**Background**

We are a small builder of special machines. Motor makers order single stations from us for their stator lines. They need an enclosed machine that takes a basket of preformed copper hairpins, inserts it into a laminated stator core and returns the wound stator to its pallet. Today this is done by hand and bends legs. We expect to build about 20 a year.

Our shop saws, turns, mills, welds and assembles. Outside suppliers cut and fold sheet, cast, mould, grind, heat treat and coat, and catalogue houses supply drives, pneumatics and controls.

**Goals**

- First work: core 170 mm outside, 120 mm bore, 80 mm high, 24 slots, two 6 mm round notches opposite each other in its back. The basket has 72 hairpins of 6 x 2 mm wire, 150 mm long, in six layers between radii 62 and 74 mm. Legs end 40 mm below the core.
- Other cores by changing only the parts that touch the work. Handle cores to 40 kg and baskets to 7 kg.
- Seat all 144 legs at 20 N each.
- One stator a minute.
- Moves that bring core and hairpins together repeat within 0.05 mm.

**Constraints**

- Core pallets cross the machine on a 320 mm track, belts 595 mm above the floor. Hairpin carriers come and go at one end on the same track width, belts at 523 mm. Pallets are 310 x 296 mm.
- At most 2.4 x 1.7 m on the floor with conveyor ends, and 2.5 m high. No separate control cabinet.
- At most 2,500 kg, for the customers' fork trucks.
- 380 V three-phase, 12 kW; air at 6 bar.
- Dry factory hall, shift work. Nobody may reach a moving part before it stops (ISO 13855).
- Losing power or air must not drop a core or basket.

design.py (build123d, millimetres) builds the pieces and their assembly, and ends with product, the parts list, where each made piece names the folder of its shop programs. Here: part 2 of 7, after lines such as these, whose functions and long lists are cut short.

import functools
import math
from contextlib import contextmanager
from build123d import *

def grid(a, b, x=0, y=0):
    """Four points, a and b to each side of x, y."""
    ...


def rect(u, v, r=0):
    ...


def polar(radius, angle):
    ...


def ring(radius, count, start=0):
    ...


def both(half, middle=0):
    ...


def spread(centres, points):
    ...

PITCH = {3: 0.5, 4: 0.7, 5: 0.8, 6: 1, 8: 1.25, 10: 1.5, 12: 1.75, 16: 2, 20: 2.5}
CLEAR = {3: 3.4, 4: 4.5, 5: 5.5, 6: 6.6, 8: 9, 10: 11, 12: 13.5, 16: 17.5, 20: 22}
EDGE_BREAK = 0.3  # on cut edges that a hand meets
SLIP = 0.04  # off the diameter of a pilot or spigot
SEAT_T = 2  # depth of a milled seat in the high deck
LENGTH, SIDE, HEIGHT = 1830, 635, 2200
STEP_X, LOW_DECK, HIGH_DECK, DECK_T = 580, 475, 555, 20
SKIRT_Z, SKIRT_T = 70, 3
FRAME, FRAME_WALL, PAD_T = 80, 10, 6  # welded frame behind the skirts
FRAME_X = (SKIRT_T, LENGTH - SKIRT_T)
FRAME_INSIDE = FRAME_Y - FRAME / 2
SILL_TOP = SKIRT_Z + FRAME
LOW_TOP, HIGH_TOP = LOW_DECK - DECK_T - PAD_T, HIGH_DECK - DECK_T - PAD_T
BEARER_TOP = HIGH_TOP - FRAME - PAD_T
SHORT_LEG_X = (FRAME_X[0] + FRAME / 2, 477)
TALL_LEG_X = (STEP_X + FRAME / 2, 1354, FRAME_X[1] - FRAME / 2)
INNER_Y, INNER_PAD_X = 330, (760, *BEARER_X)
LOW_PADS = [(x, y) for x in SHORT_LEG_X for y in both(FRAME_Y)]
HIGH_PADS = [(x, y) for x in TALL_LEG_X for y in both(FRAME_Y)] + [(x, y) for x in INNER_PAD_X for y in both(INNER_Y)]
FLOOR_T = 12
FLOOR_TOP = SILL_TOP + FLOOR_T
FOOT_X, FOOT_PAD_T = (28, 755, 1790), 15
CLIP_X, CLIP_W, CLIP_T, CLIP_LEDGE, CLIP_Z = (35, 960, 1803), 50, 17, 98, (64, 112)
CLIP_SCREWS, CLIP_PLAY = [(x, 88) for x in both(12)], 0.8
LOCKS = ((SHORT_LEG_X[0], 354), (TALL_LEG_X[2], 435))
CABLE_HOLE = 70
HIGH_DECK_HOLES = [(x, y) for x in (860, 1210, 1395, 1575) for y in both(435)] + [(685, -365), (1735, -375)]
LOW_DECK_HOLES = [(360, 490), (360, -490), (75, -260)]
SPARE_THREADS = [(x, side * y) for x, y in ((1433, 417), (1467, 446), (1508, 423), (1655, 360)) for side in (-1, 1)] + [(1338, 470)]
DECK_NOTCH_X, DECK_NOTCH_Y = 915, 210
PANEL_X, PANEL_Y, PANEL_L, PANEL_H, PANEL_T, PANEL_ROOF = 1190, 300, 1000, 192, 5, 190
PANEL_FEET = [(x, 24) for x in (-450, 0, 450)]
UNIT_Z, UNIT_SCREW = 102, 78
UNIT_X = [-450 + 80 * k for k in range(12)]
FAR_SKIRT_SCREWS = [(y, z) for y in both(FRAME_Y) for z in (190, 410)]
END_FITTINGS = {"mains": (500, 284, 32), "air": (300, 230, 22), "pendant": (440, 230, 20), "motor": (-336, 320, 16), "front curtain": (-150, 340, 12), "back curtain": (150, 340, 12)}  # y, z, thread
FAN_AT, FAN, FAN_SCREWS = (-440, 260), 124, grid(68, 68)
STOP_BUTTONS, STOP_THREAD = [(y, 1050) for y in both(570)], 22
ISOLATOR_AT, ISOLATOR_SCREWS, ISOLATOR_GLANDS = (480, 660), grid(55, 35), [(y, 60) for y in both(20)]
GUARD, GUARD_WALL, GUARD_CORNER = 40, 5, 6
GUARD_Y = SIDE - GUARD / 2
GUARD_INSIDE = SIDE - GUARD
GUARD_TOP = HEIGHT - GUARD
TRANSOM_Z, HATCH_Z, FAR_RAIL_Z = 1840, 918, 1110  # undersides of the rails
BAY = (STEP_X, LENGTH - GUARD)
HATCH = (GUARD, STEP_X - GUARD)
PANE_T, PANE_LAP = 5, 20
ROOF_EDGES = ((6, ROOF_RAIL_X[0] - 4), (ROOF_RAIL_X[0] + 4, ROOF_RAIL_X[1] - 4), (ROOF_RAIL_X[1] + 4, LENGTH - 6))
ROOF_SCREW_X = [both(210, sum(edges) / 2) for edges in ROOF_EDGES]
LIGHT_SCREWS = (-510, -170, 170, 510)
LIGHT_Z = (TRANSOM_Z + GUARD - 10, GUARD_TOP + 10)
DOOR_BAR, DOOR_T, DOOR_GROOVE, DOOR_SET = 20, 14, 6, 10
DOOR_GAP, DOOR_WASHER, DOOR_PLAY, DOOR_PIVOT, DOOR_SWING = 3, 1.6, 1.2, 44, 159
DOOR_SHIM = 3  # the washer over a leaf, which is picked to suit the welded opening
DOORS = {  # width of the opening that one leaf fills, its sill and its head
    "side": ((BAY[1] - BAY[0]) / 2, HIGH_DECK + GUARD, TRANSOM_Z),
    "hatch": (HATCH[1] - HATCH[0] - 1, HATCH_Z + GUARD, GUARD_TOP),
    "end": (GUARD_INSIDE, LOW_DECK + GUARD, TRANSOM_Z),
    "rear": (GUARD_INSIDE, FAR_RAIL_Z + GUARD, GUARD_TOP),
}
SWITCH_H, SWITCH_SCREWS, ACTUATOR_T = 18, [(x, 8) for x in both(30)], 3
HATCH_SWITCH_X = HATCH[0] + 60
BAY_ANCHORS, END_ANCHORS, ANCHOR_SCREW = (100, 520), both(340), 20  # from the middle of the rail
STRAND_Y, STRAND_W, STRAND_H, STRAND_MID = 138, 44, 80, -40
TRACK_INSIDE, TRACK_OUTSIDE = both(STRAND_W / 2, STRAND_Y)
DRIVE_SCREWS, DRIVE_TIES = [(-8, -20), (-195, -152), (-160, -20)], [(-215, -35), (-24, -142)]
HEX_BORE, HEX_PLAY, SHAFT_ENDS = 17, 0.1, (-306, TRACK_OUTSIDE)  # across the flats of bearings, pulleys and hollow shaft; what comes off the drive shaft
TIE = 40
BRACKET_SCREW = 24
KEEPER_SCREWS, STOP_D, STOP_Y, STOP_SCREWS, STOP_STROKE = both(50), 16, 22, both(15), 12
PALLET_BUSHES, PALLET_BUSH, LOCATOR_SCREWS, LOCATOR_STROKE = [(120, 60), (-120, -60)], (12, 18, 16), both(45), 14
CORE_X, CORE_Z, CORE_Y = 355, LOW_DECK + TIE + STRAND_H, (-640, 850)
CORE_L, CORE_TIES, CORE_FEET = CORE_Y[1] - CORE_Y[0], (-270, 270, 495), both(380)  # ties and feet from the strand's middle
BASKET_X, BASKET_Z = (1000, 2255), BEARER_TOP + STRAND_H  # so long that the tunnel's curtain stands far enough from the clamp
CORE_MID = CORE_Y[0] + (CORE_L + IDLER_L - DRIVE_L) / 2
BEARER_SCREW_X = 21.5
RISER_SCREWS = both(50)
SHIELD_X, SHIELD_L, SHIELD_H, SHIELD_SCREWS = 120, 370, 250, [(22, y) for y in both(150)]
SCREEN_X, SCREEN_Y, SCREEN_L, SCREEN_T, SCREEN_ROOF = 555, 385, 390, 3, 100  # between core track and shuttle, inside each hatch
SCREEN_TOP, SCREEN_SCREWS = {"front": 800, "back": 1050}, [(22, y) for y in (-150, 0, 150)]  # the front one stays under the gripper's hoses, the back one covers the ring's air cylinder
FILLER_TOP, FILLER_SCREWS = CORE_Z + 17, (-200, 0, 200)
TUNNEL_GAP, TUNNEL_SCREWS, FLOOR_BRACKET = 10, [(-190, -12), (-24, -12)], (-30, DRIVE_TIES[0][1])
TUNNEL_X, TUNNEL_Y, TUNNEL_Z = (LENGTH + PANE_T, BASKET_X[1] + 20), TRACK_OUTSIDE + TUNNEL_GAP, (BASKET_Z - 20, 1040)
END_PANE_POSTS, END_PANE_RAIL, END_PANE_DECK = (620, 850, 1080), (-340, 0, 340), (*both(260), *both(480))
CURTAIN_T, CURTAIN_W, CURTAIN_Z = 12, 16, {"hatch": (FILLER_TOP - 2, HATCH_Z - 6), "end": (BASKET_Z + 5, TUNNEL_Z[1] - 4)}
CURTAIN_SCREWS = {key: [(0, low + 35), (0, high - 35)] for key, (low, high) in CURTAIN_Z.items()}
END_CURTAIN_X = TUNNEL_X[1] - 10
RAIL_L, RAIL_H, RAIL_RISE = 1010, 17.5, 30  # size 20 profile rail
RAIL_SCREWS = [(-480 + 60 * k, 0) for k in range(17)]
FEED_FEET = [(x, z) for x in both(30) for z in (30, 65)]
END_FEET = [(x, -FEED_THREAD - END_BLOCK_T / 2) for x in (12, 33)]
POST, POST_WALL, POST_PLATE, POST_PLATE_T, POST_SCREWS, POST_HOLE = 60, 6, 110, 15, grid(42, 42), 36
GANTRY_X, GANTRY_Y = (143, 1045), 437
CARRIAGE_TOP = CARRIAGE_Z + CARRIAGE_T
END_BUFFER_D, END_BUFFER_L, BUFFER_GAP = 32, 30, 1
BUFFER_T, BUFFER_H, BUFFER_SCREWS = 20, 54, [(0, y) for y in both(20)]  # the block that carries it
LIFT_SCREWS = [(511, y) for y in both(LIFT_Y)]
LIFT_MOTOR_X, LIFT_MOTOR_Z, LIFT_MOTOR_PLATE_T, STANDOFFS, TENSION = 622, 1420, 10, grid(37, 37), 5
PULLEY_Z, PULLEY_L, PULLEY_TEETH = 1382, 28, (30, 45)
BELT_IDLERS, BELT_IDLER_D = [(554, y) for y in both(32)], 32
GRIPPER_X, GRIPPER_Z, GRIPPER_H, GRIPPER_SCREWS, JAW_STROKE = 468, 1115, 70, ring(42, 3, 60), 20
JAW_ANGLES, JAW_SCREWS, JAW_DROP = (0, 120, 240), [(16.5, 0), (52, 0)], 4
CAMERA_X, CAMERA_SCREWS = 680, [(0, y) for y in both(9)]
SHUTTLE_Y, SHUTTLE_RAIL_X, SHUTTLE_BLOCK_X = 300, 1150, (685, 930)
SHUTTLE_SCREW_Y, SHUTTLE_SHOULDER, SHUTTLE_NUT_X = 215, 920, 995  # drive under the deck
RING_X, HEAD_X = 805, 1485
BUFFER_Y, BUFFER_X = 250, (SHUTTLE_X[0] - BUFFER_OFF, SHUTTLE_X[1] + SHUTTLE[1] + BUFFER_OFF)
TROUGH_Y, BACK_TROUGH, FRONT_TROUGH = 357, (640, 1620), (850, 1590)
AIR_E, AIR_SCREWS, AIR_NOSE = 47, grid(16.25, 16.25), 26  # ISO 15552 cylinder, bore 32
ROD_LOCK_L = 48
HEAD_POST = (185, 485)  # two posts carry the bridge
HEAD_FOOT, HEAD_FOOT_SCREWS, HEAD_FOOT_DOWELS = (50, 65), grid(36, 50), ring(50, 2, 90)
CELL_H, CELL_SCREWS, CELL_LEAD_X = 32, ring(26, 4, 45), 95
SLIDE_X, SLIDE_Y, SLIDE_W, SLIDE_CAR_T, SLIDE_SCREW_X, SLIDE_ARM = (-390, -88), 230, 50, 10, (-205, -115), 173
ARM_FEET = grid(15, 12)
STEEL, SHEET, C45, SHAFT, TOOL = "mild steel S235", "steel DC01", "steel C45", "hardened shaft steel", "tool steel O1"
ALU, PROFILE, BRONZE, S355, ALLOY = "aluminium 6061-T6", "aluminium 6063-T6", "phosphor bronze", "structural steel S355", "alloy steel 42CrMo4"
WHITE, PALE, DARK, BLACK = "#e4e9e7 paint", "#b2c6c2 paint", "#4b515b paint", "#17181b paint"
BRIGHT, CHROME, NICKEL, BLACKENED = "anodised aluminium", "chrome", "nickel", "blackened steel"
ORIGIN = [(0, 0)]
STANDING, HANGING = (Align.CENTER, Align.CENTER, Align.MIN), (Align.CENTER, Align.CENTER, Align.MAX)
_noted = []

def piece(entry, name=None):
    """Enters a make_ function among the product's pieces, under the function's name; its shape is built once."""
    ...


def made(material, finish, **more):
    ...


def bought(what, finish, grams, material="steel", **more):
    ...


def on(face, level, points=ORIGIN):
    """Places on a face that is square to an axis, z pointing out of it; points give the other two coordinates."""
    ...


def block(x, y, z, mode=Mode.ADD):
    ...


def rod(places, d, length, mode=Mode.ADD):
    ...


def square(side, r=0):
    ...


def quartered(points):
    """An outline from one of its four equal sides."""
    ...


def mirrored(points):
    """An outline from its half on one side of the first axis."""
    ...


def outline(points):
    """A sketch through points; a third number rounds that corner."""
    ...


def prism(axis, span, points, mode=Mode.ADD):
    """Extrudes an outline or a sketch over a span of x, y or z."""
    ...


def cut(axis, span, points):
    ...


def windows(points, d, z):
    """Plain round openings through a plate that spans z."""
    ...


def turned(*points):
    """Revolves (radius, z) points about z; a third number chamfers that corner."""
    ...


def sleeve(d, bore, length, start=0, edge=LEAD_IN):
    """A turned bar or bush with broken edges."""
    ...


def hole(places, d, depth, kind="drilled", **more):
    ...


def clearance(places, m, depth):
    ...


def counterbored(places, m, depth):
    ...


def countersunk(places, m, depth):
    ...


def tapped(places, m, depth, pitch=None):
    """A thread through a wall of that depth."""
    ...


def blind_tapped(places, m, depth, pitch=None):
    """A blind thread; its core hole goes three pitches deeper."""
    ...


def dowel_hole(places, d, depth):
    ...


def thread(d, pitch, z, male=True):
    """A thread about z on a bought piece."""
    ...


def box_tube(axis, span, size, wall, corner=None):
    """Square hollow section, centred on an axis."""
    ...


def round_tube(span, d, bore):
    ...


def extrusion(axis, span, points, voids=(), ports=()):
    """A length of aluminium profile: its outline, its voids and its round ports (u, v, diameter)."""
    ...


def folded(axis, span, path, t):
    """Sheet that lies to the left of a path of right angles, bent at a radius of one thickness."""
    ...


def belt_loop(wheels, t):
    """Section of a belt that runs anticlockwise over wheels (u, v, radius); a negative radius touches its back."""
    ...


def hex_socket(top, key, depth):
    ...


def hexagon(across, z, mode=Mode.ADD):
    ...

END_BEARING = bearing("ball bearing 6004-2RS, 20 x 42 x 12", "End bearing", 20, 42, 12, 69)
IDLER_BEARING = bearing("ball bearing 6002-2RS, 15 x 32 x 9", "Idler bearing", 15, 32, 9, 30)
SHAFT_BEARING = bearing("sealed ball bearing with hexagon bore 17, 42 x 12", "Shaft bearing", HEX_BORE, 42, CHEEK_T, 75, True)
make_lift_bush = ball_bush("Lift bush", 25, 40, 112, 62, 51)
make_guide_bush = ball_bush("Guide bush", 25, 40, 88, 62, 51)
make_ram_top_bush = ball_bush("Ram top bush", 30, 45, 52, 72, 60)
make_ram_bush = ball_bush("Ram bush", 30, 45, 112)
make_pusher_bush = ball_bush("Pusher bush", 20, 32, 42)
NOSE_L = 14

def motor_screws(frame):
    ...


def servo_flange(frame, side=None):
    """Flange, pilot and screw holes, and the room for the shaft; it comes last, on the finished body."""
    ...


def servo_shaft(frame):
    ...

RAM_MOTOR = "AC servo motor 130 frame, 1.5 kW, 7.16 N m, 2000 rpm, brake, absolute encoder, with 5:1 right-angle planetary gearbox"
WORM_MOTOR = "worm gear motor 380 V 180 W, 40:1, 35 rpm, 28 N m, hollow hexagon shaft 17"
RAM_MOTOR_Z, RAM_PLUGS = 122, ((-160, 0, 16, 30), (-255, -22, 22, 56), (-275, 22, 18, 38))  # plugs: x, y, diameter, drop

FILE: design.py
@bought(RAM_MOTOR, BLACK, 17500, "aluminium")
def make_ram_motor():
    z = RAM_MOTOR_Z
    with BuildPart() as motor:
        prism("y", both(52), [(-52, 0), (52, 0), (52, z - 6), (-2, z + 52), (-68, z + 52), (-68, z - 52), (-52, z - 52)])
        windows(motor_screws(110), 16, (0, 2 * z))
        prism("x", (-82, -68), rect(both(65), both(65, z), 8))
        prism("x", (-290, -82), [(y, z + h, r) for y, h, r in quartered([(65, -45, 6), (65, 45, 6), (50, 50, 0)])])
        rod(on("-x", -290, [(0, z)]), 126, 22)
        fillet(motor.faces().sort_by(Axis.X)[0].edges(), 8)
        for x, y, d, drop in RAM_PLUGS:
            rod(on("-z", z - 55, [(x, y)]), d + 8, 24)
            rod(on("-z", z - 55, [(x, y)]), d, drop + 14)
            rod(on("-x", x + d / 2 + 1, [(y, z - 65 - drop)]), d + 2, 2.4 * d)
        servo_flange(110, 114)
    return motor.part


@bought(RAM_MOTOR, "bright steel", 900)
def make_ram_output():
    with BuildPart() as shaft:
        servo_shaft(110)
    return shaft.part


WORM_L = -SHAFT_ENDS[0] - TRACK_OUTSIDE  # from the flange to the far end of the hollow shaft


@bought(WORM_MOTOR, BLACK, 7600, "aluminium")
def make_worm_motor():
    """The flange lies on y = 0, the output turns about y; the motor hangs below."""
    y = -WORM_L + 52
    with BuildPart() as unit:
        prism("y", (-8, 0), square(88, 10))
        rod(on("-y", -8), 54, 50)
        prism("y", both(40, y), [(-27, -66), (62, -66), (62, 42, 14), (26, 60, 10), (-27, 60, 10), (-58, 26, 14), (-58, -26, 14)])
        rod(on("-y", y - 40), 64, 11)
        rod(on("-y", y - 40, ring(43, 6)), 8, 4)  # screws of the gear case's cover
        for rib in both(20, y):
            prism("y", both(3, rib), [(20, 50), (20, 60), (34, 60, 3), (65, 45, 3), (65, -60), (50, -60)])
        rod(on("-z", -60, [(30, y)]), 84, 52)
        frame = lambda side: [(u + 30, v + y, r) for u, v, r in quartered(side)]
        prism("z", (-210, -108), frame([(57, -42, 2), (57, -36, 0), (60, -36, 2), (60, 36, 2), (57, 36, 0), (57, 42, 2)]))
        prism("z", (-232, -210), frame([(62, -40, 4), (62, 40, 4)]))  # fan cowl
        chamfer(unit.faces().sort_by(Axis.Z)[0].edges(), 3)
        rod(on("-z", -232, grid(42, 42, 30, y)), 9, 5)
        hole(on("-z", -232, spread([(30, y)], ring(20, 6) + ring(38, 12))), 12, 2)  # its air inlets
        prism("y", (y - 92, y - 56), rect(both(40, 30), (-196, -120), 8))  # terminal box, and its lid
        prism("y", (y - 106, y - 92), rect(both(42, 30), (-198, -118), 8))
        for x, z in grid(34, 34):
            rod(on("-y", -8, [(x, z)]), 14, WORM_L, Mode.SUBTRACT)
        clearance(on("-y", -8, grid(34, 34)), 6, 8)
        rod(on("-y", 0), 34.2, WORM_L, Mode.SUBTRACT)
        rod(on("-y", y + 10), 70.4, 20, Mode.SUBTRACT)
    return unit.part


@bought(WORM_MOTOR, BLACKENED, 900)
def make_worm_output():
    with BuildPart() as quill:
        rod(on("-y", 0), 34 - 6.6, 1)
        rod(on("-y", -1), 34, WORM_L - 1)
        rod(on("-y", -WORM_L + 61.9), 70, 19.8)
        prism("y", (-WORM_L, 0), ring(HEX_BORE / math.sqrt(3), 6), Mode.SUBTRACT)
    return quill.part


def pulley_radius(teeth):
    return teeth * 5 / (2 * math.pi) - 0.57  # HTD 5M


def timing_pulley(teeth, bore):
    r = pulley_radius(teeth)
    turned((bore / 2, 0), (bore / 2 + 10, 0), (bore / 2 + 10, 8), (r + 2.5, 8), (r + 2.5, 9.5), (r, 9.5), (r, PULLEY_L - 1.5), (r + 2.5, PULLEY_L - 1.5), (r + 2.5, PULLEY_L), (bore / 2, PULLEY_L))
    windows(ring(r - 0.6, teeth), 3, (9.5, PULLEY_L - 1.5))
    tapped(on("+x", bore / 2 + 10, [(0, 4)]), 5, 11)


@bought("timing pulley HTD 5M, 30 teeth, 15 mm belt, bore 12", BRIGHT, 95, "aluminium")
def make_screw_pulley():
    with BuildPart() as pulley:
        timing_pulley(PULLEY_TEETH[0], 12)
    return pulley.part


@bought("timing pulley HTD 5M, 45 teeth, 15 mm belt, bore 14", BRIGHT, 210, "aluminium")
def make_motor_pulley():
    with BuildPart() as pulley:
        timing_pulley(PULLEY_TEETH[1], 14)
    return pulley.part


@bought("timing belt HTD 980-5M-15, 196 teeth", "black rubber", 54, "rubber", flexible=True)
def make_lift_belt():
    """The idlers wrap it half round each pulley: 15 teeth carry each screw's 50 N."""
    small, large = map(pulley_radius, PULLEY_TEETH)
    front, back = ((*p, -BELT_IDLER_D / 2) for p in BELT_IDLERS)
    with BuildPart() as belt:
        prism("z", (10.5, 25.5), belt_loop([(*LIFT_SCREWS[0], small), front, (LIFT_MOTOR_X, 0, large), back, (*LIFT_SCREWS[1], small)], 1.8))
    return belt.part


BELT_IDLER = "smooth belt idler 32 x 19 with ball bearings, on a post with stud M8"


@bought(BELT_IDLER, WHITE, 95)
def make_belt_idler_post():
    low = PULLEY_Z - CARRIAGE_TOP + 8
    with BuildPart() as post:
        turned((0, -14), (4, -14, 0.8), (4, 0), (9, 0), (9, low), (6, low), (6, low + 20), (9, low + 20), (9, low + 23, 1), (0, low + 23))
        hex_socket(low + 23, 6, 5)
        thread(8, PITCH[8], (0, -14))
    return post.part


@bought(BELT_IDLER, WHITE, 70)
def make_belt_idler():
    with BuildPart() as wheel:
        sleeve(BELT_IDLER_D, 12.05, 19.8, PULLEY_Z - CARRIAGE_TOP + 8.1)
    return wheel.part


# ================================================================ pneumatic and linear units
def air_barrel(stroke):
    """ISO 15552, bore 32: the front face lies on z = 0, the rod points up, the ports face +y."""
    length = 94 + stroke
    for z in ((-28, 0), (-length, 28 - length)):
        prism("z", z, square(AIR_E, 4.7))
    prism("z", (28 - length, -28), quartered([(22, -22, 5), (22, -3), (19, -3), (19, 3), (22, 3)]))
    rod(on("+z", -length - 4), 30 - SLIP, length + 22)
    windows(ORIGIN, 32, (28 - length, -28))
    windows(ORIGIN, 12.2, (-28, 18))
    tapped(on("+z", 0, AIR_SCREWS), 6, 16)
    hole(on("+y", AIR_E / 2, [(0, -14), (0, 14 - length)]), 9.7, 10)


def air_rod(stroke, nose=AIR_NOSE):
    piston = -66 - stroke
    turned((0, piston + 0.1), (15.9, piston + 0.1), (15.9, piston + 37.9), (6, piston + 37.9), (6, nose), (5, nose), (5, nose + 22, 0.8), (0, nose + 22))
    thread(10, 1.25, (nose, nose + 22))


RING_AIR, CLAMP_AIR = "ISO air cylinder 32 x 80, magnetic piston, 483 N at 6 bar", "ISO air cylinder 32 x 50, rod 48 longer for a rod lock, magnetic piston, 483 N at 6 bar"


@bought(RING_AIR, BRIGHT, 560, "aluminium")
def make_ring_cylinder():
    with BuildPart() as barrel:
        air_barrel(80)
    return barrel.part


@bought(RING_AIR, CHROME, 185)
def make_ring_piston():
    with BuildPart() as piston:
        air_rod(80)
    return piston.part


@bought(CLAMP_AIR, PALE, 480, "aluminium")
def make_clamp_cylinder():
    with BuildPart() as barrel:
        air_barrel(50)
    return barrel.part


@bought(CLAMP_AIR, CHROME, 195)
def make_clamp_piston():
    with BuildPart() as piston:
        air_rod(50, AIR_NOSE + ROD_LOCK_L)
    return piston.part


@bought("rod lock for an ISO air cylinder of bore 32, closed by its spring, opened by air, holds 600 N", PALE, 300, "aluminium")
def make_rod_lock():
    """Keeps the clamp shut on the basket when the air is dumped."""
    with BuildPart() as lock:
        prism("z", (0, ROD_LOCK_L), square(AIR_E, 4.7))
        windows(ORIGIN, 12.2, (0, ROD_LOCK_L))
        windows(ORIGIN, 30, (0, 10))
        clearance(on("+z", ROD_LOCK_L, AIR_SCREWS), 6, ROD_LOCK_L)
        hole(on("+y", AIR_E / 2, [(0, ROD_LOCK_L / 2)]), 9.7, 10)
    return lock.part


GRIPPER = "three-jaw centric gripper 140 with built-in air cylinder, 20 mm a jaw, 3 kN at 6 bar, holding spring and jaw sensors"


def jaw_section(play):
    half = [(9 + play, -JAW_DROP), (9 + play, 6 - play), (12 + play, 6 - play), (12 + play, 14 + play)]
    return half + [(-y, z) for y, z in reversed(half)]


@bought(GRIPPER, BLACK, 3600, "aluminium")
def make_gripper():
    with BuildPart() as body:
        sleeve(140, 0, GRIPPER_H, edge=2)
        for angle in JAW_ANGLES:
            extrude(Plane.YZ.rotated((0, 0, angle)) * outline(jaw_section(0.05)), 80, dir=(*polar(1, angle), 0), mode=Mode.SUBTRACT)
        tapped(on("+z", GRIPPER_H, GRIPPER_SCREWS), 8, 22)
    return body.part


@bought(GRIPPER, BLACKENED, 120)
def make_gripper_jaw():
    with BuildPart() as jaw:
        prism("x", (10, 58), jaw_section(0))
        tapped(on("-z", -JAW_DROP, JAW_SCREWS), 5, 12)
    return jaw.part


SLIDES = {side: f"ball screw slide 50 wide, 100 stroke, lead 5, with folded 100 W servo motor {place}" for side, place in (("back", "above"), ("front", "below"))}
SLIDE_MOTOR_Z = {"back": 98, "front": -52}


def slide_body(side):
    """It is screwed on by its underside, which lies on z = 0; the belt box stands at the -x end."""
    w, motor = SLIDE_W / 2, SLIDE_MOTOR_Z[side]
    half = [(w, 0), (w, 12), (w - 3, 12), (w - 3, 17), (w, 17), (w, 38), (w - 2, 38), (w - 2, 41), (w, 41), (w, SLIDE_W), (8, SLIDE_W), (8, 42), (14, 42), (14, 36)]
    prism("x", (SLIDE_X[0] + 40, SLIDE_X[1] - 14), half + [(-y, z) for y, z in reversed(half)])
    block((SLIDE_X[1] - 14, SLIDE_X[1]), both(w), (0, SLIDE_W))
    prism("x", (SLIDE_X[0], SLIDE_X[0] + 40), rect(both(w + 4), (min(motor - 30, -6), max(motor + 30, SLIDE_W + 4)), 3))
    tapped(on("-z", 0, [(x, 0) for x in SLIDE_SCREW_X]), 6, 14)


def slide_motor(side):
    x, z = SLIDE_X[0] + 40, SLIDE_MOTOR_Z[side]
    prism("x", (x, x + 100), [(y, z + h) for y, h in quartered([(28, -20), (28, 20)])])
    prism("x", (x + 100, x + 117), [(y, z + h) for y, h in quartered([(24, -17), (24, 17)])])


def slide_car():
    half = [(22, SLIDE_W + SLIDE_CAR_T), (22, SLIDE_W + 0.2), (7.9, SLIDE_W + 0.2), (7.9, 41.9), (13.9, 41.9), (13.9, 36.1)]
    prism("x", both(28), half + [(-y, z) for y, z in reversed(half)])
    tapped(on("+z", SLIDE_W + SLIDE_CAR_T, ARM_FEET), 5, 8)


@bought(SLIDES["back"], PALE, 1900, "aluminium")
def make_back_slide():
    with BuildPart() as slide:
        slide_body("back")
    return slide.part


@bought(SLIDES["back"], BLACK, 800, "aluminium")
def make_back_slide_motor():
    with BuildPart() as motor:
        slide_motor("back")
    return motor.part


@bought(SLIDES["back"], PALE, 150, "aluminium")
def make_back_slide_car():
    with BuildPart() as car:
        slide_car()
    return car.part


@bought(SLIDES["front"], PALE, 1900, "aluminium")
def make_front_slide():
    with BuildPart() as slide:
        slide_body("front")
    return slide.part


@bought(SLIDES["front"], BLACK, 800, "aluminium")
def make_front_slide_motor():
    with BuildPart() as motor:
        slide_motor("front")
    return motor.part


@bought(SLIDES["front"], PALE, 150, "aluminium")
def make_front_slide_car():
    with BuildPart() as car:
        slide_car()
    return car.part


PALLET_STOP = "pallet stop: air cylinder 20 x 12 with stop pin and pallet sensor, 190 N at 6 bar"
LOCATOR = "pallet locator for a 320 track: guided air cylinder 40 x 14 with one round and one diamond pin and a sensor, 750 N at 6 bar"
LOCATOR_Z, LOCATOR_RODS = (-75, -30), [(0, y) for y in both(48)]


@bought(PALLET_STOP, BLACK, 320, "aluminium")
def make_pallet_stop():
    with BuildPart() as stop:
        prism("z", (-60, -14), rect(both(24), (0, 40), 3))
        windows([(0, STOP_Y)], STOP_D + 0.1, (-50, -14))
        counterbored(on("+y", 40, [(x, STRAND_MID) for x in STOP_SCREWS]), 6, 40)
    return stop.part


@bought(PALLET_STOP, CHROME, 60)
def make_stop_pin():
    with BuildPart() as pin:
        rod(on("+z", -50, [(0, STOP_Y)]), STOP_D, 48)
        chamfer(pin.faces().sort_by(Axis.Z)[-1].edges(), 1)
    return pin.part


@bought(LOCATOR, DARK, 1900, "aluminium")
def make_locator():
    low, high = LOCATOR_Z
    with BuildPart() as body:
        block(both(60), both(TRACK_INSIDE), LOCATOR_Z)
        block(both(60), both(TRACK_INSIDE - 8), (low + 12, high), Mode.SUBTRACT)
        prism("z", LOCATOR_Z, rect(both(30), both(70), 5))
        windows(LOCATOR_RODS, 16.05, (low + 3, high))
        for face, side in (("+y", -1), ("-y", 1)):
            clearance(on(face, side * (TRACK_INSIDE - 8), [(x, STRAND_MID) for x in LOCATOR_SCREWS]), 6, 8)
    return body.part


@bought(LOCATOR, BLACKENED, 900)
def make_locator_pins():
    """They rise into the pallet's bushes, and hold it to 0.02 mm."""
    r = (PALLET_BUSH[0] - SLIP) / 2
    with BuildPart() as pins:
        with BuildSketch(Plane.XY.offset(-24)) as plan:
            SlotCenterPoint((0, 0), PALLET_BUSHES[0], 24)
            RectangleRounded(60, 130, 10)
        extrude(plan.sketch, 8)
        rod(on("+z", LOCATOR_Z[0] + 3, LOCATOR_RODS), 16, 48)
        rod(on("+z", -16, PALLET_BUSHES), 2 * r, 9)
        with Locations(*on("+z", -7, PALLET_BUSHES)):
            Cone(r, r - 2, 5, align=STANDING)
    return pins.part


# ================================================================ sensors, electrics and small fittings
@bought("ring load cell 30 kN, 2 mV/V, with hollow stud M36x1.5", "stainless steel", 800, "stainless steel")
def make_load_cell():
    with BuildPart() as cell:
        turned((13.5, 0), (35, 0, 1), (35, CELL_H, 1), (18, CELL_H), (18, CELL_H + NOSE_L, 1), (13.5, CELL_H + NOSE_L))
        tapped(on("-z", 0, CELL_SCREWS), 8, 18)
        thread(36, 1.5, (CELL_H, CELL_H + NOSE_L))
    return cell.part


@bought("GigE camera 29 mm with lens and ring light, 24 V 6 W", BLACK, 160, "aluminium")
def make_camera():
    with BuildPart() as camera:
        prism("z", (-32, 0), square(29, 2))
        rod(on("-z", -32), 26, 18)
        rod(on("-z", -50), 38, 8)
        tapped(on("+z", 0, CAMERA_SCREWS), 4, 8)
    return camera.part


SWITCH_Y = (DOOR_SET + DOOR_T / 2 + ACTUATOR_T - GUARD / 2, GUARD / 2 - 1)


@bought("coded interlock switch for one or two doors, with a permanent latching magnet of 10 N a leaf, two channels, 24 V 1 W", WHITE, 110, "PA6")
def make_door_switch():
    """Hangs under a rail, whose outside faces -y, and stops the closed leaves at their head."""
    with BuildPart() as switch:
        block(both(45), SWITCH_Y, (-SWITCH_H, 0))
        counterbored(on("-z", -SWITCH_H, SWITCH_SCREWS), 4, SWITCH_H)
    return switch.part


@bought("magnetic door stop for one or two doors, 10 N a leaf", WHITE, 80, "zinc")
def make_door_catch():
    """Stands on the sill, and stops the closed leaves at their foot."""
    with BuildPart() as catch:
        block(both(45), SWITCH_Y, (0, SWITCH_H))
        counterbored(on("+z", SWITCH_H, SWITCH_SCREWS), 4, SWITCH_H)
    return catch.part


def door_tag():
    prism("y", both(ACTUATOR_T / 2), rect(both(19), both(6.5), 2))


@bought("coded door actuator with steel armature, for bonding", WHITE, 10)
def make_door_actuator():
    with BuildPart() as tag:
        door_tag()
    return tag.part


@bought("steel strike for a magnetic door stop, for bonding", WHITE, 11)
def make_door_strike():
    with BuildPart() as strike:
        door_tag()
    return strike.part


def light_curtain(key):
    """Emitter and receiver are alike outside; the back lies on x = 0, the window looks along +x."""
    low, high = CURTAIN_Z[key]

    @piece({"bought": f"slim safety light curtain 12 x 16, {high - low} long, 14 mm resolution, 24 V 3 W", "material": "aluminium", "finish": WHITE, "grams": (high - low) // 3}, f"{key.capitalize()} light curtain")
    def make_light_curtain():
        with BuildPart() as bar:
            prism("z", (low, high), rect((0, CURTAIN_T), both(CURTAIN_W / 2), 1))
            if key == "hatch":
                counterbored(on("+x", CURTAIN_T, CURTAIN_SCREWS[key]), 4, CURTAIN_T)
            else:
                tapped(on("-x", 0, CURTAIN_SCREWS[key]), 4, 9)
        return bar.part
    return make_light_curtain


make_hatch_curtain, make_end_curtain = map(light_curtain, CURTAIN_Z)
STUD_L = 16


@bought("weld-on earth boss 25 x 2 with stud M6 x 16, toothed washer, ring lug and nut", "bright steel", 16)
def make_earth_stud():
    with BuildPart() as stud:
        turned((0, 0), (12.5, 0), (12.5, 2), (6, 2), (6, 5), (3, 5), (3, STUD_L, 0.5), (0, STUD_L))
        hexagon(10, (5, 10))
    return stud.part


def control_unit(width, depth):
    """A book-shaped unit whose back lies on y = 0, with a mounting tab above and below, terminals and a shallow recess in its front."""
    block(both(width / 2), (-3, 0), both(UNIT_SCREW + 7))
    prism("y", (-depth, -3), rect(both(width / 2), both(UNIT_SCREW - 9), 2))
    for z in ((-60, -15), (5, 35)):
        block((-width / 2 + 5, -width / 2 + 20), (-depth - 12, -depth), z)
    block((4, width / 2 - 4), (-depth, 1 - depth), (42, 60), Mode.SUBTRACT)
    clearance(on("-y", -3, [(0, z) for z in both(UNIT_SCREW)]), 5, 3)


def control(name, what, width, depth, grams, finish="dark grey plastic"):
    @piece({"bought": what, "material": "PC-ABS", "finish": finish, "grams": grams}, name)
    def make_control_unit():
        with BuildPart() as unit:
            control_unit(width, depth)
        return unit.part
    make_control_unit.terminals = (12.5 - width / 2, -depth - 12)
    return make_control_unit


make_servo_drive = control("Servo drive", "servo drive 380 V, to 750 W, 2.8 A, 8.4 A peak, EtherCAT, safe torque off, brake output", 50, 150, 1300)
make_ram_drive = control("Ram drive", "servo drive 380 V, 1.5 kW, 5.4 A, 16 A peak, EtherCAT, safe torque off, brake output", 72, 170, 2300)
make_inverter = control("Inverter", "frequency inverter 380 V, 0.4 kW, 1.5 A, safe torque off", 68, 128, 1100)
make_breaker = control("Breaker", "circuit breaker 3-pole 25 A with mains filter", 72, 90, 1600, "light grey plastic")
make_contactor = control("Contactor", "safety contactor 3-pole 32 A, coil 24 V", 45, 100, 550, "light grey plastic")
make_branch_breaker = control("Branch breaker", "circuit breaker 3-pole 10 A, characteristic C", 54, 75, 380, "light grey plastic")
make_power_supply = control("Power supply", "power supply 380 V to 24 V 20 A, 480 W, with input fuses and six electronic output fuses of 4 A", 76, 125, 1500, "aluminium")
make_earth_bar = control("Earth bar", "earth terminal block, ten ways of 10 mm2", 45, 60, 250, "#b5c93a plastic")
make_plc = control("PLC", "motion PLC 24 V with EtherCAT, vision link, load cell input and 48 inputs and outputs", 76, 100, 700)
make_safety_controller = control("Safety controller", "safety controller 24 V, two channels, for stop buttons, door switches and light curtains, with delayed outputs", 45, 115, 350, "yellow plastic")
make_valve_island = control("Valve island", "valve island with eight valves, 24 V, G1/8", 76, 70, 1200, "aluminium")
make_air_unit = control("Air unit", "filter, regulator, pressure switch and two-channel safety dump valve G1/2, 24 V", 70, 85, 1400, "aluminium")


def end_fitting(d, name, what, finish, grams, head, bore=0, behind=16):
    """A fitting for the far end, whose outside is z = 0, and its nut; head: (diameter, height) of each step."""
    @piece({"bought": what, "material": "PA6", "finish": finish, "grams": grams}, name)
    def make_fitting():
        with BuildPart() as fitting:
            rod(on("-z", 0), d, behind)
            z = 0
            for across, high in head:
                sleeve(across, 0, high, z, 1)
                z += high
            if bore:
                windows(ORIGIN, bore, (-behind, z))
            thread(d, 1.5, (0, -behind))
        return fitting.part

    @piece({"bought": f"lock nut M{d}x1.5", "material": "brass", "finish": NICKEL, "grams": 8}, f"{name} nut")
    def make_fitting_nut():
        with BuildPart() as nut:
            hexagon(d + 7, (0, 5))
            windows(ORIGIN, d, (0, 5))
            thread(d, 1.5, (0, 5), male=False)
        return nut.part
    return make_fitting, make_fitting_nut


CURTAIN_GLAND = end_fitting(END_FITTINGS["front curtain"][2], "Curtain gland", "cable gland M12 x 1.5, cable 3 to 6.5 mm, IP68", "black plastic", 6, [(17, 5), (15, 14)], 5.2)
FITTINGS = {
    "mains": end_fitting(END_FITTINGS["mains"][2], "Mains gland", "cable gland M32 x 1.5, cable 13 to 21 mm, IP68", "black plastic", 35, [(42, 8), (36, 24)], 16.2),
    "air": end_fitting(END_FITTINGS["air"][2], "Air inlet", "bulkhead push-in fitting M22 x 1.5 for 12 mm hose", NICKEL, 70, [(30, 8), (22, 16)], 12.2),
    "pendant": end_fitting(END_FITTINGS["pendant"][2], "Pendant socket", "circular socket, 17 poles, for the touch screen pendant and its emergency stop", NICKEL, 45, [(28, 5), (22, 14)]),
    "motor": end_fitting(END_FITTINGS["motor"][2], "Motor gland", "cable gland M16 x 1.5, cable 5 to 10 mm, IP68", "black plastic", 10, [(22, 5), (19, 16)], 8.2),
    "front curtain": CURTAIN_GLAND,
    "back curtain": CURTAIN_GLAND,
}
STOP_L = 45
STOP_BUTTON = end_fitting(STOP_THREAD, "Stop button", "emergency stop, 40 mm mushroom head, M22 fixing, two NC contacts in one housing", "red plastic", 60, [(30, 12), (40, 16)], behind=STOP_L)
ISOLATOR_END = 90


@bought("enclosed main switch 3-pole 32 A, lockable, IP65, with two cable glands", "light grey plastic", 520, "PC")
def make_isolator():
    """Its back lies on z = 0; the glands point along +x, which is downward."""
    with BuildPart() as box:
        prism("z", (0, 80), rect(both(70), both(50), 8))
        sleeve(64, 0, 8, 80, 1)
        prism("z", (88, 108), rect(both(28), both(7), 4))
        rod(on("+x", 70, ISOLATOR_GLANDS), 30, ISOLATOR_END - 70)
        tapped(on("-z", 0, ISOLATOR_SCREWS), 5, 10)
    return box.part


FAN_L = 60


@bought("filter fan 24 V 6 W, 100 m3/h, IP54, with finger guards", "light grey plastic", 480, "PC-ABS")
def make_filter_fan():
    """Blows filtered air in along the panels; it leaves through the slots in the floor."""
    with BuildPart() as fan:
        prism("z", (0, 6), square(150, 5))
        prism("z", (-FAN_L, 0), square(FAN, 6))
        for k in range(-3, 4):  # louvres
            block(both(4, 16 * k), both(55), (1, 6), Mode.SUBTRACT)
        clearance(on("+z", 6, FAN_SCREWS), 4, 6)
    return fan.part


@bought("levelling foot M16 x 100, base 72, 800 kg", BLACKENED, 620)
def make_foot():
    with BuildPart() as foot:
        turned((0, 0), (36, 0, 1), (36, 16, 2), (8, 16), (8, 115, 1), (0, 115))
        hexagon(24, (16, 29))
        windows([(x, 0) for x in both(26)], 7, (0, 16))
        thread(16, 2, (29, 115))
    return foot.part


@bought("panel lock with captive M10 spindle, head 36", WHITE, 70, "zinc")
def make_panel_lock():
    with BuildPart() as lock:
        turned((0, -14), (5, -14, 0.8), (5, 0), (18, 0), (18, 9, 2), (0, 9))
        hex_socket(9, 8, 6)
        thread(10, 1.5, (0, -14))
    return lock.part


@bought("die-cast corner bracket 35 x 35 x 28", PALE, 35, "aluminium")
def make_corner_bracket():
    with BuildPart() as bracket:
        prism("x", both(14), [(0, 0), (35, 0), (35, 5), (5, 35), (0, 35)])
        block(both(10), (5, 36), (5, 36), Mode.SUBTRACT)
        clearance(on("+z", 5, [(0, ANCHOR_SCREW)]) + on("+y", 5, [(0, ANCHOR_SCREW)]), 5, 5)
    return bracket.part


@bought("push-in rubber grommet, bore 32, for a 36 mm hole", "black rubber", 9, "rubber")
def make_grommet():
    with BuildPart() as grommet:
        turned((16, -POST_WALL), (POST_HOLE / 2 + 0.2, -POST_WALL), (POST_HOLE / 2 + 0.2, 0), (21, 0), (21, 1.5, 0.5), (16, 1.5, 0.5))
    return grommet.part


@bought("push-in rubber cable bush, bore 62, for a 70 mm hole", "black rubber", 25, "rubber")
def make_cable_bush():
    r = CABLE_HOLE / 2
    with BuildPart() as bush:
        turned((r - 4, -DECK_T), (r + 0.2, -DECK_T), (r + 0.2, 0), (r + 3, 0), (r + 3, 1.5, 0.5), (r - 4, 1.5, 0.5))
    return bush.part


@bought("push-in rubber blanking plug for a 70 mm hole", "black rubber", 30, "rubber")
def make_blanking_plug():
    """Sits low in a spare hole, and keeps chips and grease off the electrics."""
    with BuildPart() as plug:
        sleeve(CABLE_HOLE + 0.4, 0, 8, -DECK_T, 1)
    return plug.part


@bought("polyurethane buffer 16 x 8 with stud M6", "black rubber", 8, "TPU")
def make_buffer():
    with BuildPart() as buffer:
        turned((0, -10), (3, -10, 0.5), (3, 0), (8, 0), (8, 8, 1.5), (0, 8))
        thread(6, 1, (0, -10))
    return buffer.part


@bought(f"polyurethane buffer {END_BUFFER_D} x {END_BUFFER_L} with steel face and stud M8", "black rubber", 50, "TPU")
def make_end_buffer():
    """Stops carriage or shuttle, with screw and motor, from full speed in half its length."""
    with BuildPart() as buffer:
        turned((0, -16), (4, -16, 0.5), (4, 0), (END_BUFFER_D / 2, 0), (END_BUFFER_D / 2, END_BUFFER_L, 0.5), (0, END_BUFFER_L))
        thread(8, PITCH[8], (0, -16))
    return buffer.part


# ================================================================ base
def frame_tube(axis, span):
    box_tube(axis, span, FRAME, FRAME_WALL)


def wall_threads(faces, points, m, size=FRAME, wall=FRAME_WALL):
    """Threads through one wall of a square tube."""
    for face in faces:
        tapped(on(face, size / 2 if face[0] == "+" else -size / 2, points), m, wall)


def along(places):
    return [(x, 0) for x in places]


@made(STEEL, WHITE)
def make_sill():
    with BuildPart() as tube:
        frame_tube("x", FRAME_X)
        clearance(on("-z", -FRAME / 2, along(FOOT_X)), 16, FRAME_WALL)
        wall_threads(["-y", "+y"], [(x + dx, z - SKIRT_Z - FRAME / 2) for x in CLIP_X for dx, z in CLIP_SCREWS], 5)
    return tube.part


@made(STEEL, WHITE)
def make_cross_member():
    with BuildPart() as tube:
        frame_tube("y", both(FRAME_INSIDE))
        hole(on("-z", -FRAME / 2), 8, FRAME_WALL)  # vent
    return tube.part


BEARER_SCREW_Y = TRACK_INSIDE - BRACKET_SCREW


@made(STEEL, WHITE)
def make_bearer():
    with BuildPart() as tube:
        frame_tube("y", both(FRAME_INSIDE))
        wall_threads(["+z"], [(x, y) for x in both(BEARER_SCREW_X) for y in both(BEARER_SCREW_Y)], 6)
    return tube.part


@made(STEEL, WHITE)
def make_short_leg():
    with BuildPart() as tube:
        frame_tube("z", (SILL_TOP, LOW_TOP - FRAME))
        wall_threads(["-y", "+y"], [(0, LOCKS[0][1])], 10)
    return tube.part


@made(STEEL, WHITE)
def make_tall_leg():
    with BuildPart() as tube:
        frame_tube("z", (SILL_TOP, HIGH_TOP - FRAME))
        wall_threads(["-y", "+y"], [(0, LOCKS[1][1])], 10)
        wall_threads(["+x"], [(0, z) for _, z in FAR_SKIRT_SCREWS[:2]], 5)
    return tube.part


@made(STEEL, WHITE)
def make_bearer_leg():
    with BuildPart() as tube:
        frame_tube("z", (FLOOR_TOP, BEARER_TOP - FRAME))
        hole(on("-y", -FRAME / 2, [(0, FLOOR_TOP + FRAME)]), 8, FRAME_WALL)  # vent
    return tube.part


@made(STEEL, WHITE)
def make_low_rail():
    with BuildPart() as tube:
        frame_tube("x", (FRAME_X[0], STEP_X))
        wall_threads(["+z"], along(SHORT_LEG_X), 10)
    return tube.part


@made(STEEL, WHITE)
def make_high_rail():
    with BuildPart() as tube:
        frame_tube("x", (STEP_X, FRAME_X[1]))
        wall_threads(["+z"], along(TALL_LEG_X), 10)
    return tube.part


@made(STEEL, WHITE)
def make_inner_rail():
    with BuildPart() as tube:
        frame_tube("x", (STEP_X + FRAME, FRAME_X[1]))
        wall_threads(["+z"], along(INNER_PAD_X), 10)
    return tube.part


def pad():
    prism("z", (0, PAD_T), square(FRAME, 2))
    windows(ORIGIN, 14, (0, PAD_T))

@made(STEEL, WHITE)
def make_deck_pad():
    """Those under each deck are milled to one plane once the frame is welded."""
    with BuildPart() as plate:
        pad()
    return plate.part


@made(STEEL, WHITE)
def make_bearer_pad():
    with BuildPart() as plate:
        pad()
    return plate.part


@made(STEEL, WHITE, threads=[{"male": False, "d": 16, "pitch": 2, "from": [0, 0, 0], "to": [0, 0, FOOT_PAD_T]}])
def make_foot_pad():
    with BuildPart() as pad:
        prism("z", (0, FOOT_PAD_T), square(46, 3))
        tapped(on("+z", FOOT_PAD_T), 16, FOOT_PAD_T)
    return pad.part


def panel_frames():
    return [Pos(PANEL_X, 0, FLOOR_TOP) * Rot(0, 0, turn) * Pos(0, -PANEL_Y) for turn in (0, 180)]


@made(STEEL, WHITE)
def make_floor_plate():
    with BuildPart() as plate:
        prism("z", (0, FLOOR_T), rect((20, LENGTH - 20), both(FRAME_INSIDE - 12), 10))
        for x in (240, 300, 360, 420):  # air slots
            cut("z", (0, FLOOR_T), rect(both(5, x), both(200), 4))
        tapped(on("+z", FLOOR_T, [(PANEL_X + x, side * (PANEL_Y - y)) for x, y in PANEL_FEET for side in (-1, 1)]), 6, FLOOR_T)
    return plate.part


@made(STEEL, "zinc steel")
def make_control_panel():
    """Its roof covers the units and their terminals against what falls from the decks."""
    with BuildPart() as panel:
        folded("x", both(PANEL_L / 2), [(-PANEL_ROOF, PANEL_H), (0, PANEL_H), (0, 0), (42, 0)], PANEL_T)
        clearance(on("+z", PANEL_T, PANEL_FEET), 6, PANEL_T)
        tapped(on("-y", 0, [(x, z) for x in UNIT_X for z in both(UNIT_SCREW, UNIT_Z)]), 5, PANEL_T)
    return panel.part


@made(SHEET, WHITE)
def make_side_skirt():
    notches = [p for x in CLIP_X for p in ((x - CLIP_W / 2 - 1, SKIRT_Z), (x - CLIP_W / 2 - 1, CLIP_LEDGE), (x + CLIP_W / 2 + 1, CLIP_LEDGE), (x + CLIP_W / 2 + 1, SKIRT_Z))]
    with BuildPart() as skirt:
        prism("y", both(SKIRT_T / 2), [(0, SKIRT_Z), *notches[:-2], (LENGTH, CLIP_LEDGE), (LENGTH, HIGH_TOP), (STEP_X + 4, HIGH_TOP), (STEP_X + 4, LOW_TOP), (0, LOW_TOP)])
        rod(on("+y", -SKIRT_T / 2, LOCKS), 11, SKIRT_T, Mode.SUBTRACT)
    return skirt.part


@made(SHEET, WHITE)
def make_near_skirt():
    with BuildPart() as skirt:
        block((0, SKIRT_T), both(SIDE - SKIRT_T), (SKIRT_Z, LOW_TOP))
        chamfer(skirt.faces().filter_by(Axis.X).edges(), EDGE_BREAK)
    return skirt.part


@made(SHEET, WHITE)
def make_far_skirt():
    y, inner, outer, low = SIDE - SKIRT_T, TRACK_INSIDE - 4, TRACK_OUTSIDE + 6, BEARER_TOP - 3
    half = [(y, SKIRT_Z), (y, HIGH_TOP), (outer, HIGH_TOP), (outer, low, 3), (inner, low, 3), (inner, BASKET_Z - 17)]  # notched round each strand
    with BuildPart() as skirt:
        prism("x", (0, SKIRT_T), half + [(-u, *rest) for u, *rest in reversed(half)])
        for y, z, d in END_FITTINGS.values():
            rod(on("+x", 0, [(y, z)]), d + 0.4, SKIRT_T, Mode.SUBTRACT)
        rod(on("+x", 0, FAR_SKIRT_SCREWS), CLEAR[5], SKIRT_T, Mode.SUBTRACT)
        cut("x", (0, SKIRT_T), rect(*(both(FAN / 2 + 0.5, middle) for middle in FAN_AT), 5))
        tapped(on("+x", SKIRT_T, spread([FAN_AT], FAN_SCREWS)), 4, SKIRT_T)
    return skirt.part


@made(STEEL, WHITE)
def make_skirt_clip():
    with BuildPart() as clip:
        block(both(CLIP_W / 2), (-CLIP_T, 0), CLIP_Z)
        block(both(CLIP_W / 2), (-SKIRT_T - CLIP_PLAY, 0), (CLIP_LEDGE, CLIP_Z[1]), Mode.SUBTRACT)
        counterbored(on("-y", -CLIP_T, CLIP_SCREWS), 5, CLIP_T)
    return clip.part


def head_points(points):
    """Points of the head's back post, and those of the front post opposite."""
    return [(HEAD_X + side * x, side * y) for side in (1, -1) for x, y in points]


GANTRY_FEET = [[(x, y) for y in both(GANTRY_Y)] for x in GANTRY_X]
TROUGH_SCREWS = {TROUGH_Y: (700, 1130, 1560), -TROUGH_Y: (910, 1220, 1530)}


@made(STEEL, DARK)
def make_low_deck():
    z = (0, DECK_T)
    with BuildPart() as deck:
        prism("z", z, rect((0, STEP_X), both(SIDE), 4))
        cut("z", z, rect(both(100, CORE_X), both(200), 30))
        windows(LOW_DECK_HOLES, CABLE_HOLE, z)
        windows(GANTRY_FEET[0], POST_HOLE, z)
        countersunk(on("+z", DECK_T, LOW_PADS), 10, DECK_T)
        tapped(on("+z", DECK_T, spread(GANTRY_FEET[0], POST_SCREWS)), 10, DECK_T)
        tapped(on("+z", DECK_T, [(CORE_X + x, CORE_MID + y) for x in RISER_SCREWS for y in CORE_FEET]), 8, DECK_T)
        tapped(on("+z", DECK_T, spread([(SHIELD_X, 0)], SHIELD_SCREWS)), 6, DECK_T)
        tapped(on("+z", DECK_T, [(SCREEN_X - x, y + dy) for y in both(SCREEN_Y) for x, dy in SCREEN_SCREWS]), 6, DECK_T)
        tapped(on("+z", DECK_T, [(GUARD + ANCHOR_SCREW, y) for y in END_ANCHORS]), 5, DECK_T)
    return deck.part


def under_deck(points):
    return [(SHUTTLE_SHOULDER - z, SHUTTLE_SCREW_Y + x) for x, z in points]


BUFFER_PLACES = [(x, y) for x in BUFFER_X for y in both(BUFFER_Y)]
HEAD_POSTS = head_points([HEAD_POST])
RAIL_SEATS = [rect(both(RAIL_L / 2 + 10, SHUTTLE_RAIL_X), y, 6) for y in (both(12, -SHUTTLE_Y), both(12, SHUTTLE_Y + 2))]  # the back rail lies against its seat's shoulder
POST_SEATS = [rect(both(HEAD_FOOT[0] + 2, x), both(HEAD_FOOT[1] + 2, y), 6) for x, y in HEAD_POSTS]


@made(STEEL, DARK)
def make_high_deck():
    """The seats of the shuttle's rails and of the head's posts are milled in one set-up, and stay bare."""
    z, floor = (0, DECK_T), DECK_T - SEAT_T
    with BuildPart() as deck:
        prism("z", z, mirrored([(STEP_X, SIDE, 4), (LENGTH, SIDE, 4), (LENGTH, DECK_NOTCH_Y, 4), (DECK_NOTCH_X, DECK_NOTCH_Y, 10)]))
        windows(HIGH_DECK_HOLES, CABLE_HOLE, z)
        windows(GANTRY_FEET[1] + HEAD_POSTS, POST_HOLE, z)
        for points in RAIL_SEATS + POST_SEATS:
            cut("z", (floor, DECK_T), points)
        counterbored(on("+z", DECK_T, HIGH_PADS), 10, DECK_T)
        countersunk(on("+z", DECK_T, under_deck(FEED_FEET + END_FEET)), 8, DECK_T)
        tapped(on("+z", DECK_T, spread(GANTRY_FEET[1], POST_SCREWS)), 10, DECK_T)
        tapped(on("+z", floor, spread(HEAD_POSTS, HEAD_FOOT_SCREWS)), 10, floor)
        dowel_hole(on("+z", floor, spread(HEAD_POSTS, HEAD_FOOT_DOWELS)), 8, floor)
        tapped(on("+z", floor, spread([(SHUTTLE_RAIL_X, y) for y in both(SHUTTLE_Y)], RAIL_SCREWS)), 5, floor)
        small = spread(BUFFER_PLACES, BUFFER_SCREWS) + [(x, y) for y, row in TROUGH_SCREWS.items() for x in row] + SPARE_THREADS
        tapped(on("+z", DECK_T, small), 6, DECK_T)
        tapped(on("+z", DECK_T, [(sum(BAY) / 2 + x, y) for x in BAY_ANCHORS for y in both(GUARD_INSIDE - ANCHOR_SCREW)]), 5, DECK_T)
        blind_tapped(on("+x", LENGTH, [(y, DECK_T / 2) for y in END_PANE_DECK]), 5, 10)
    return deck.part


# ================================================================ guard: rails run along x with their outside toward -y
PIVOT_Y = DOOR_SET - GUARD / 2


def guard_tube(axis, span):
    box_tube(axis, span, GUARD, GUARD_WALL, GUARD_CORNER)


def guard_threads(face, points, m):
    wall_threads([face], points, m, GUARD, GUARD_WALL)


def pivot_holes(places, side=1):
    dowel_hole(on("+z", GUARD / 2, [(x, side * PIVOT_Y) for x in places]), 6, GUARD)


def mitre(half, side=1):
    """Cuts both ends of a top rail at 45 degrees."""
    _noted.append({"kind": "mitre", "side": side})
    cut("z", both(GUARD), [(-half, -side * GUARD / 2), (-half + 2 * GUARD, side * 1.5 * GUARD), (-half - 1, side * 1.5 * GUARD), (-half - 1, -side * GUARD / 2)])
    cut("z", both(GUARD), [(half, -side * GUARD / 2), (half - 2 * GUARD, side * 1.5 * GUARD), (half + 1, side * 1.5 * GUARD), (half + 1, -side * GUARD / 2)])


BAY_HALF, HATCH_HALF = (BAY[1] - BAY[0]) / 2, (HATCH[1] - HATCH[0]) / 2


@made(STEEL, WHITE)
def make_long_guard_post():
    with BuildPart() as tube:
        guard_tube("z", (LOW_DECK, GUARD_TOP))
        guard_threads("+x", CURTAIN_SCREWS["hatch"], 4)
    return tube.part


@made(STEEL, WHITE)
def make_short_guard_post():
    with BuildPart() as tube:
        guard_tube("z", (HIGH_DECK, GUARD_TOP))
        guard_threads("+x", [(0, z) for z in END_PANE_POSTS], 5)
    return tube.part


@made(STEEL, WHITE)
def make_bay_sill():
    with BuildPart() as tube:
        guard_tube("x", both(BAY_HALF))
        pivot_holes(both(BAY_HALF - DOOR_PIVOT))
        guard_threads("+y", along(BAY_ANCHORS), 5)
        wall_threads(["-z", "+z"], SWITCH_SCREWS, 4, GUARD, GUARD_WALL)  # the back sill lies upside down
    return tube.part


def transom(half):
    guard_tube("x", both(half))
    pivot_holes(both(half - DOOR_PIVOT))
    guard_threads("-z", SWITCH_SCREWS, 4)
    guard_threads("+y", [(x, LIGHT_Z[0] - TRANSOM_Z - GUARD / 2) for x in LIGHT_SCREWS], 5)


@made(STEEL, WHITE)
def make_bay_transom():
    with BuildPart() as tube:
        transom(BAY_HALF)
    return tube.part


@made(STEEL, WHITE)
def make_end_transom():
    with BuildPart() as tube:
        transom(GUARD_INSIDE)
    return tube.part


def end_sill():
    guard_tube("x", both(GUARD_INSIDE))
    pivot_holes(both(GUARD_INSIDE - DOOR_PIVOT))
    guard_threads("+z", SWITCH_SCREWS, 4)


@made(STEEL, WHITE)
def make_end_sill():
    with BuildPart() as tube:
        end_sill()
        guard_threads("+y", along(END_ANCHORS), 5)
    return tube.part


@made(STEEL, WHITE)
def make_far_sill():
    with BuildPart() as tube:
        end_sill()
        guard_threads("-y", along(END_PANE_RAIL), 5)
    return tube.part


@made(STEEL, WHITE)
def make_hatch_sill():
    with BuildPart() as tube:
        guard_tube("x", both(HATCH_HALF))
        guard_threads("+y", along(FILLER_SCREWS), 5)
    return tube.part


@made(STEEL, WHITE)
def make_hatch_rail():
    with BuildPart() as tube:
        guard_tube("x", both(HATCH_HALF))
        pivot_holes([HATCH_HALF - DOOR_PIVOT])
        wall_threads(["-z", "+z"], spread([(HATCH_SWITCH_X - sum(HATCH) / 2, 0)], SWITCH_SCREWS), 4, GUARD, GUARD_WALL)  # the back rail lies upside down
    return tube.part


def top_rail(side):
    """side: 1 for the front rail, -1 for the back one."""
    middle = LENGTH / 2
    guard_tube("x", both(middle))
    mitre(middle, side)
    pivot_holes([HATCH[1] - DOOR_PIVOT - middle], side)
    guard_threads("-z", [(HATCH_SWITCH_X + x - middle, side * y) for x, y in SWITCH_SCREWS], 4)
    guard_threads("+y" if side > 0 else "-y", [(sum(BAY) / 2 + x - middle, LIGHT_Z[1] - GUARD_TOP - GUARD / 2) for x in LIGHT_SCREWS], 5)
    guard_threads("+z", [(x - middle, 0) for pair in ROOF_SCREW_X for x in pair], 5)


@made(STEEL, WHITE)
def make_front_top_rail():
    with BuildPart() as tube:
        top_rail(1)
    return tube.part


@made(STEEL, WHITE)
def make_back_top_rail():
    with BuildPart() as tube:
        top_rail(-1)
    return tube.part


@made(STEEL, WHITE)
def make_near_top_rail():
    with BuildPart() as tube:
        guard_tube("x", both(SIDE))
        mitre(SIDE)
        guard_threads("+y", [(x, LIGHT_Z[1] - GUARD_TOP - GUARD / 2) for x in LIGHT_SCREWS], 5)
    return tube.part


@made(STEEL, WHITE)
def make_far_top_rail():
    with BuildPart() as tube:
        guard_tube("x", both(SIDE))
        mitre(SIDE)
        pivot_holes(both(GUARD_INSIDE - DOOR_PIVOT))
        guard_threads("-z", SWITCH_SCREWS, 4)
    return tube.part


@made(STEEL, WHITE)
def make_roof_rail():
    with BuildPart() as tube:
        guard_tube("x", both(GUARD_INSIDE))
        hole(on("-z", -GUARD / 2), 5, GUARD_WALL)  # vent
    return tube.part


def fixed_light(half, notches=()):
    block(both(half - 8), (0, PANE_T), (TRANSOM_Z + GUARD - PANE_LAP, GUARD_TOP + PANE_LAP))
    for x in notches:
        cut("y", (0, PANE_T), rect(both(GUARD + 14, x), (GUARD_TOP - 1, HEIGHT), 4))
    hole(on("+y", PANE_T, [(x, z) for x in LIGHT_SCREWS for z in LIGHT_Z]), 6.6, PANE_T)


@made("PC", "clear")
def make_bay_light():
    with BuildPart() as pane:
        fixed_light(BAY_HALF, (-BAY_HALF, 0, BAY_HALF))  # clear of the roof rails
    return pane.part


@made("PC", "clear")
def make_end_light():
    with BuildPart() as pane:
        fixed_light(GUARD_INSIDE)
    return pane.part


def roof_screws(k):
    return [(x, y) for x in ROOF_SCREW_X[k] for y in both(GUARD_Y)]


def roof_pane(k):
    block(ROOF_EDGES[k], both(SIDE - 6), (0, PANE_T))
    hole(on("+z", PANE_T, roof_screws(k)), 6.6, PANE_T)


@made("PC", "clear")
def make_near_roof_pane():
    with BuildPart() as pane:
        roof_pane(0)
    return pane.part


@made("PC", "clear")
def make_middle_roof_pane():
    with BuildPart() as pane:
        roof_pane(1)
    return pane.part


@made("PC", "clear")
def make_far_roof_pane():
    with BuildPart() as pane:
        roof_pane(2)
    return pane.part


FILLER_HOLES = [(sum(HATCH) / 2 + x, LOW_DECK + GUARD / 2) for x in FILLER_SCREWS]
END_PANE_SCREWS = [(y, z) for y in both(GUARD_Y) for z in END_PANE_POSTS] + [(y, FAR_RAIL_Z + GUARD / 2) for y in END_PANE_RAIL] + [(y, HIGH_DECK - DECK_T / 2) for y in END_PANE_DECK]
ISOLATOR_HOLES = spread([ISOLATOR_AT], [(y, z) for z, y in ISOLATOR_SCREWS])
TUNNEL_HOLES = spread([(BASKET_X[1], BASKET_Z)], TUNNEL_SCREWS)
FLOOR_HOLES = [(BASKET_X[1] + FLOOR_BRACKET[0], y) for y in both(TRACK_INSIDE - ANCHOR_SCREW)]
TUNNEL_FLOOR_Z = BASKET_Z + DRIVE_TIES[0][1] + TIE / 2


@made("PC", "clear")
def make_hatch_filler():
    (left, right), low, sill = both(TRACK_OUTSIDE + 15, CORE_X), LOW_DECK + 5, CORE_Z - STRAND_H - 1
    with BuildPart() as pane:
        prism("y", both(PANE_T / 2), [(GUARD + 2, low), (STEP_X - 10, low), (STEP_X - 10, FILLER_TOP), (right, FILLER_TOP), (right, sill, 4), (left, sill, 4), (left, FILLER_TOP), (GUARD + 2, FILLER_TOP)])
        hole(on("+y", PANE_T / 2, FILLER_HOLES), 6.6, PANE_T)
    return pane.part


@made("PC", "clear")
def make_end_pane():
    half = [(SIDE - 8, FAR_RAIL_Z + 32), (SIDE - 8, HIGH_TOP + 4), (TUNNEL_Y, HIGH_TOP + 4), (TUNNEL_Y, TUNNEL_Z[1], 4)]
    with BuildPart() as pane:
        prism("x", (0, PANE_T), half + [(-y, *rest) for y, *rest in reversed(half)])
        hole(on("+x", PANE_T, END_PANE_SCREWS + ISOLATOR_HOLES), 6.6, PANE_T)
        hole(on("+x", PANE_T, STOP_BUTTONS), STOP_THREAD + 0.5, PANE_T)
    return pane.part


@made("PC", "clear")
def make_tunnel_side():
    with BuildPart() as pane:
        block(TUNNEL_X, both(PANE_T / 2), TUNNEL_Z)
        hole(on("+y", PANE_T / 2, TUNNEL_HOLES), 6.6, PANE_T)
        hole(on("+y", PANE_T / 2, spread([(END_CURTAIN_X, 0)], CURTAIN_SCREWS["end"])), 5, PANE_T)
    return pane.part


@made("PC", "clear")
def make_tunnel_roof():
    with BuildPart() as pane:
        block(TUNNEL_X, both(TUNNEL_Y + PANE_T), (0, PANE_T))
    return pane.part


@made("PC", "clear")
def make_tunnel_floor():
    with BuildPart() as pane:
        block((TUNNEL_X[0], BASKET_X[1]), both(TRACK_INSIDE - 1), (0, PANE_T))
        hole(on("+z", PANE_T, FLOOR_HOLES), 6.6, PANE_T)
    return pane.part


@made(ALU, BRIGHT)
def make_tunnel_spacer():
    with BuildPart() as spacer:
        round_tube((0, TUNNEL_GAP), 12, 6)
    return spacer.part


def leaf(kind):
    """Width and height of a door leaf."""
    opening, sill, head = DOORS[kind]
    return opening - DOOR_GAP - 2, head - sill - DOOR_WASHER - DOOR_PLAY - DOOR_SHIM


DOOR_PORT = (DOOR_BAR - DOOR_GROOVE) / 2  # the screw port, from the bar's outer edge
GLAZING_BAR = mirrored([(0, DOOR_T / 2, 0.5), (DOOR_BAR, DOOR_T / 2, 0.5), (DOOR_BAR, PANE_T / 2 + 0.3), (DOOR_BAR - DOOR_GROOVE, PANE_T / 2 + 0.3)])


def door_stile(kind):
    height = leaf(kind)[1]
    extrusion("z", (0, height), GLAZING_BAR, ports=[(DOOR_PORT, 0, 3.3)])
    countersunk(on("-x", 0, [(0, DOOR_PORT), (0, height - DOOR_PORT)]), 4, DOOR_BAR - DOOR_GROOVE)


def door_rail(kind):
    ends = (DOOR_BAR, leaf(kind)[0] - DOOR_BAR)
    extrusion("x", ends, [(v, u, *r) for u, v, *r in GLAZING_BAR], ports=[(0, DOOR_PORT, 3.3)])
    tapped(on("-x", ends[0], [(0, DOOR_PORT)]) + on("+x", ends[1], [(0, DOOR_PORT)]), 4, 17)
    hole(on("-z", 0, [(DOOR_PIVOT - DOOR_GAP, 0)]), 6.1, 11)
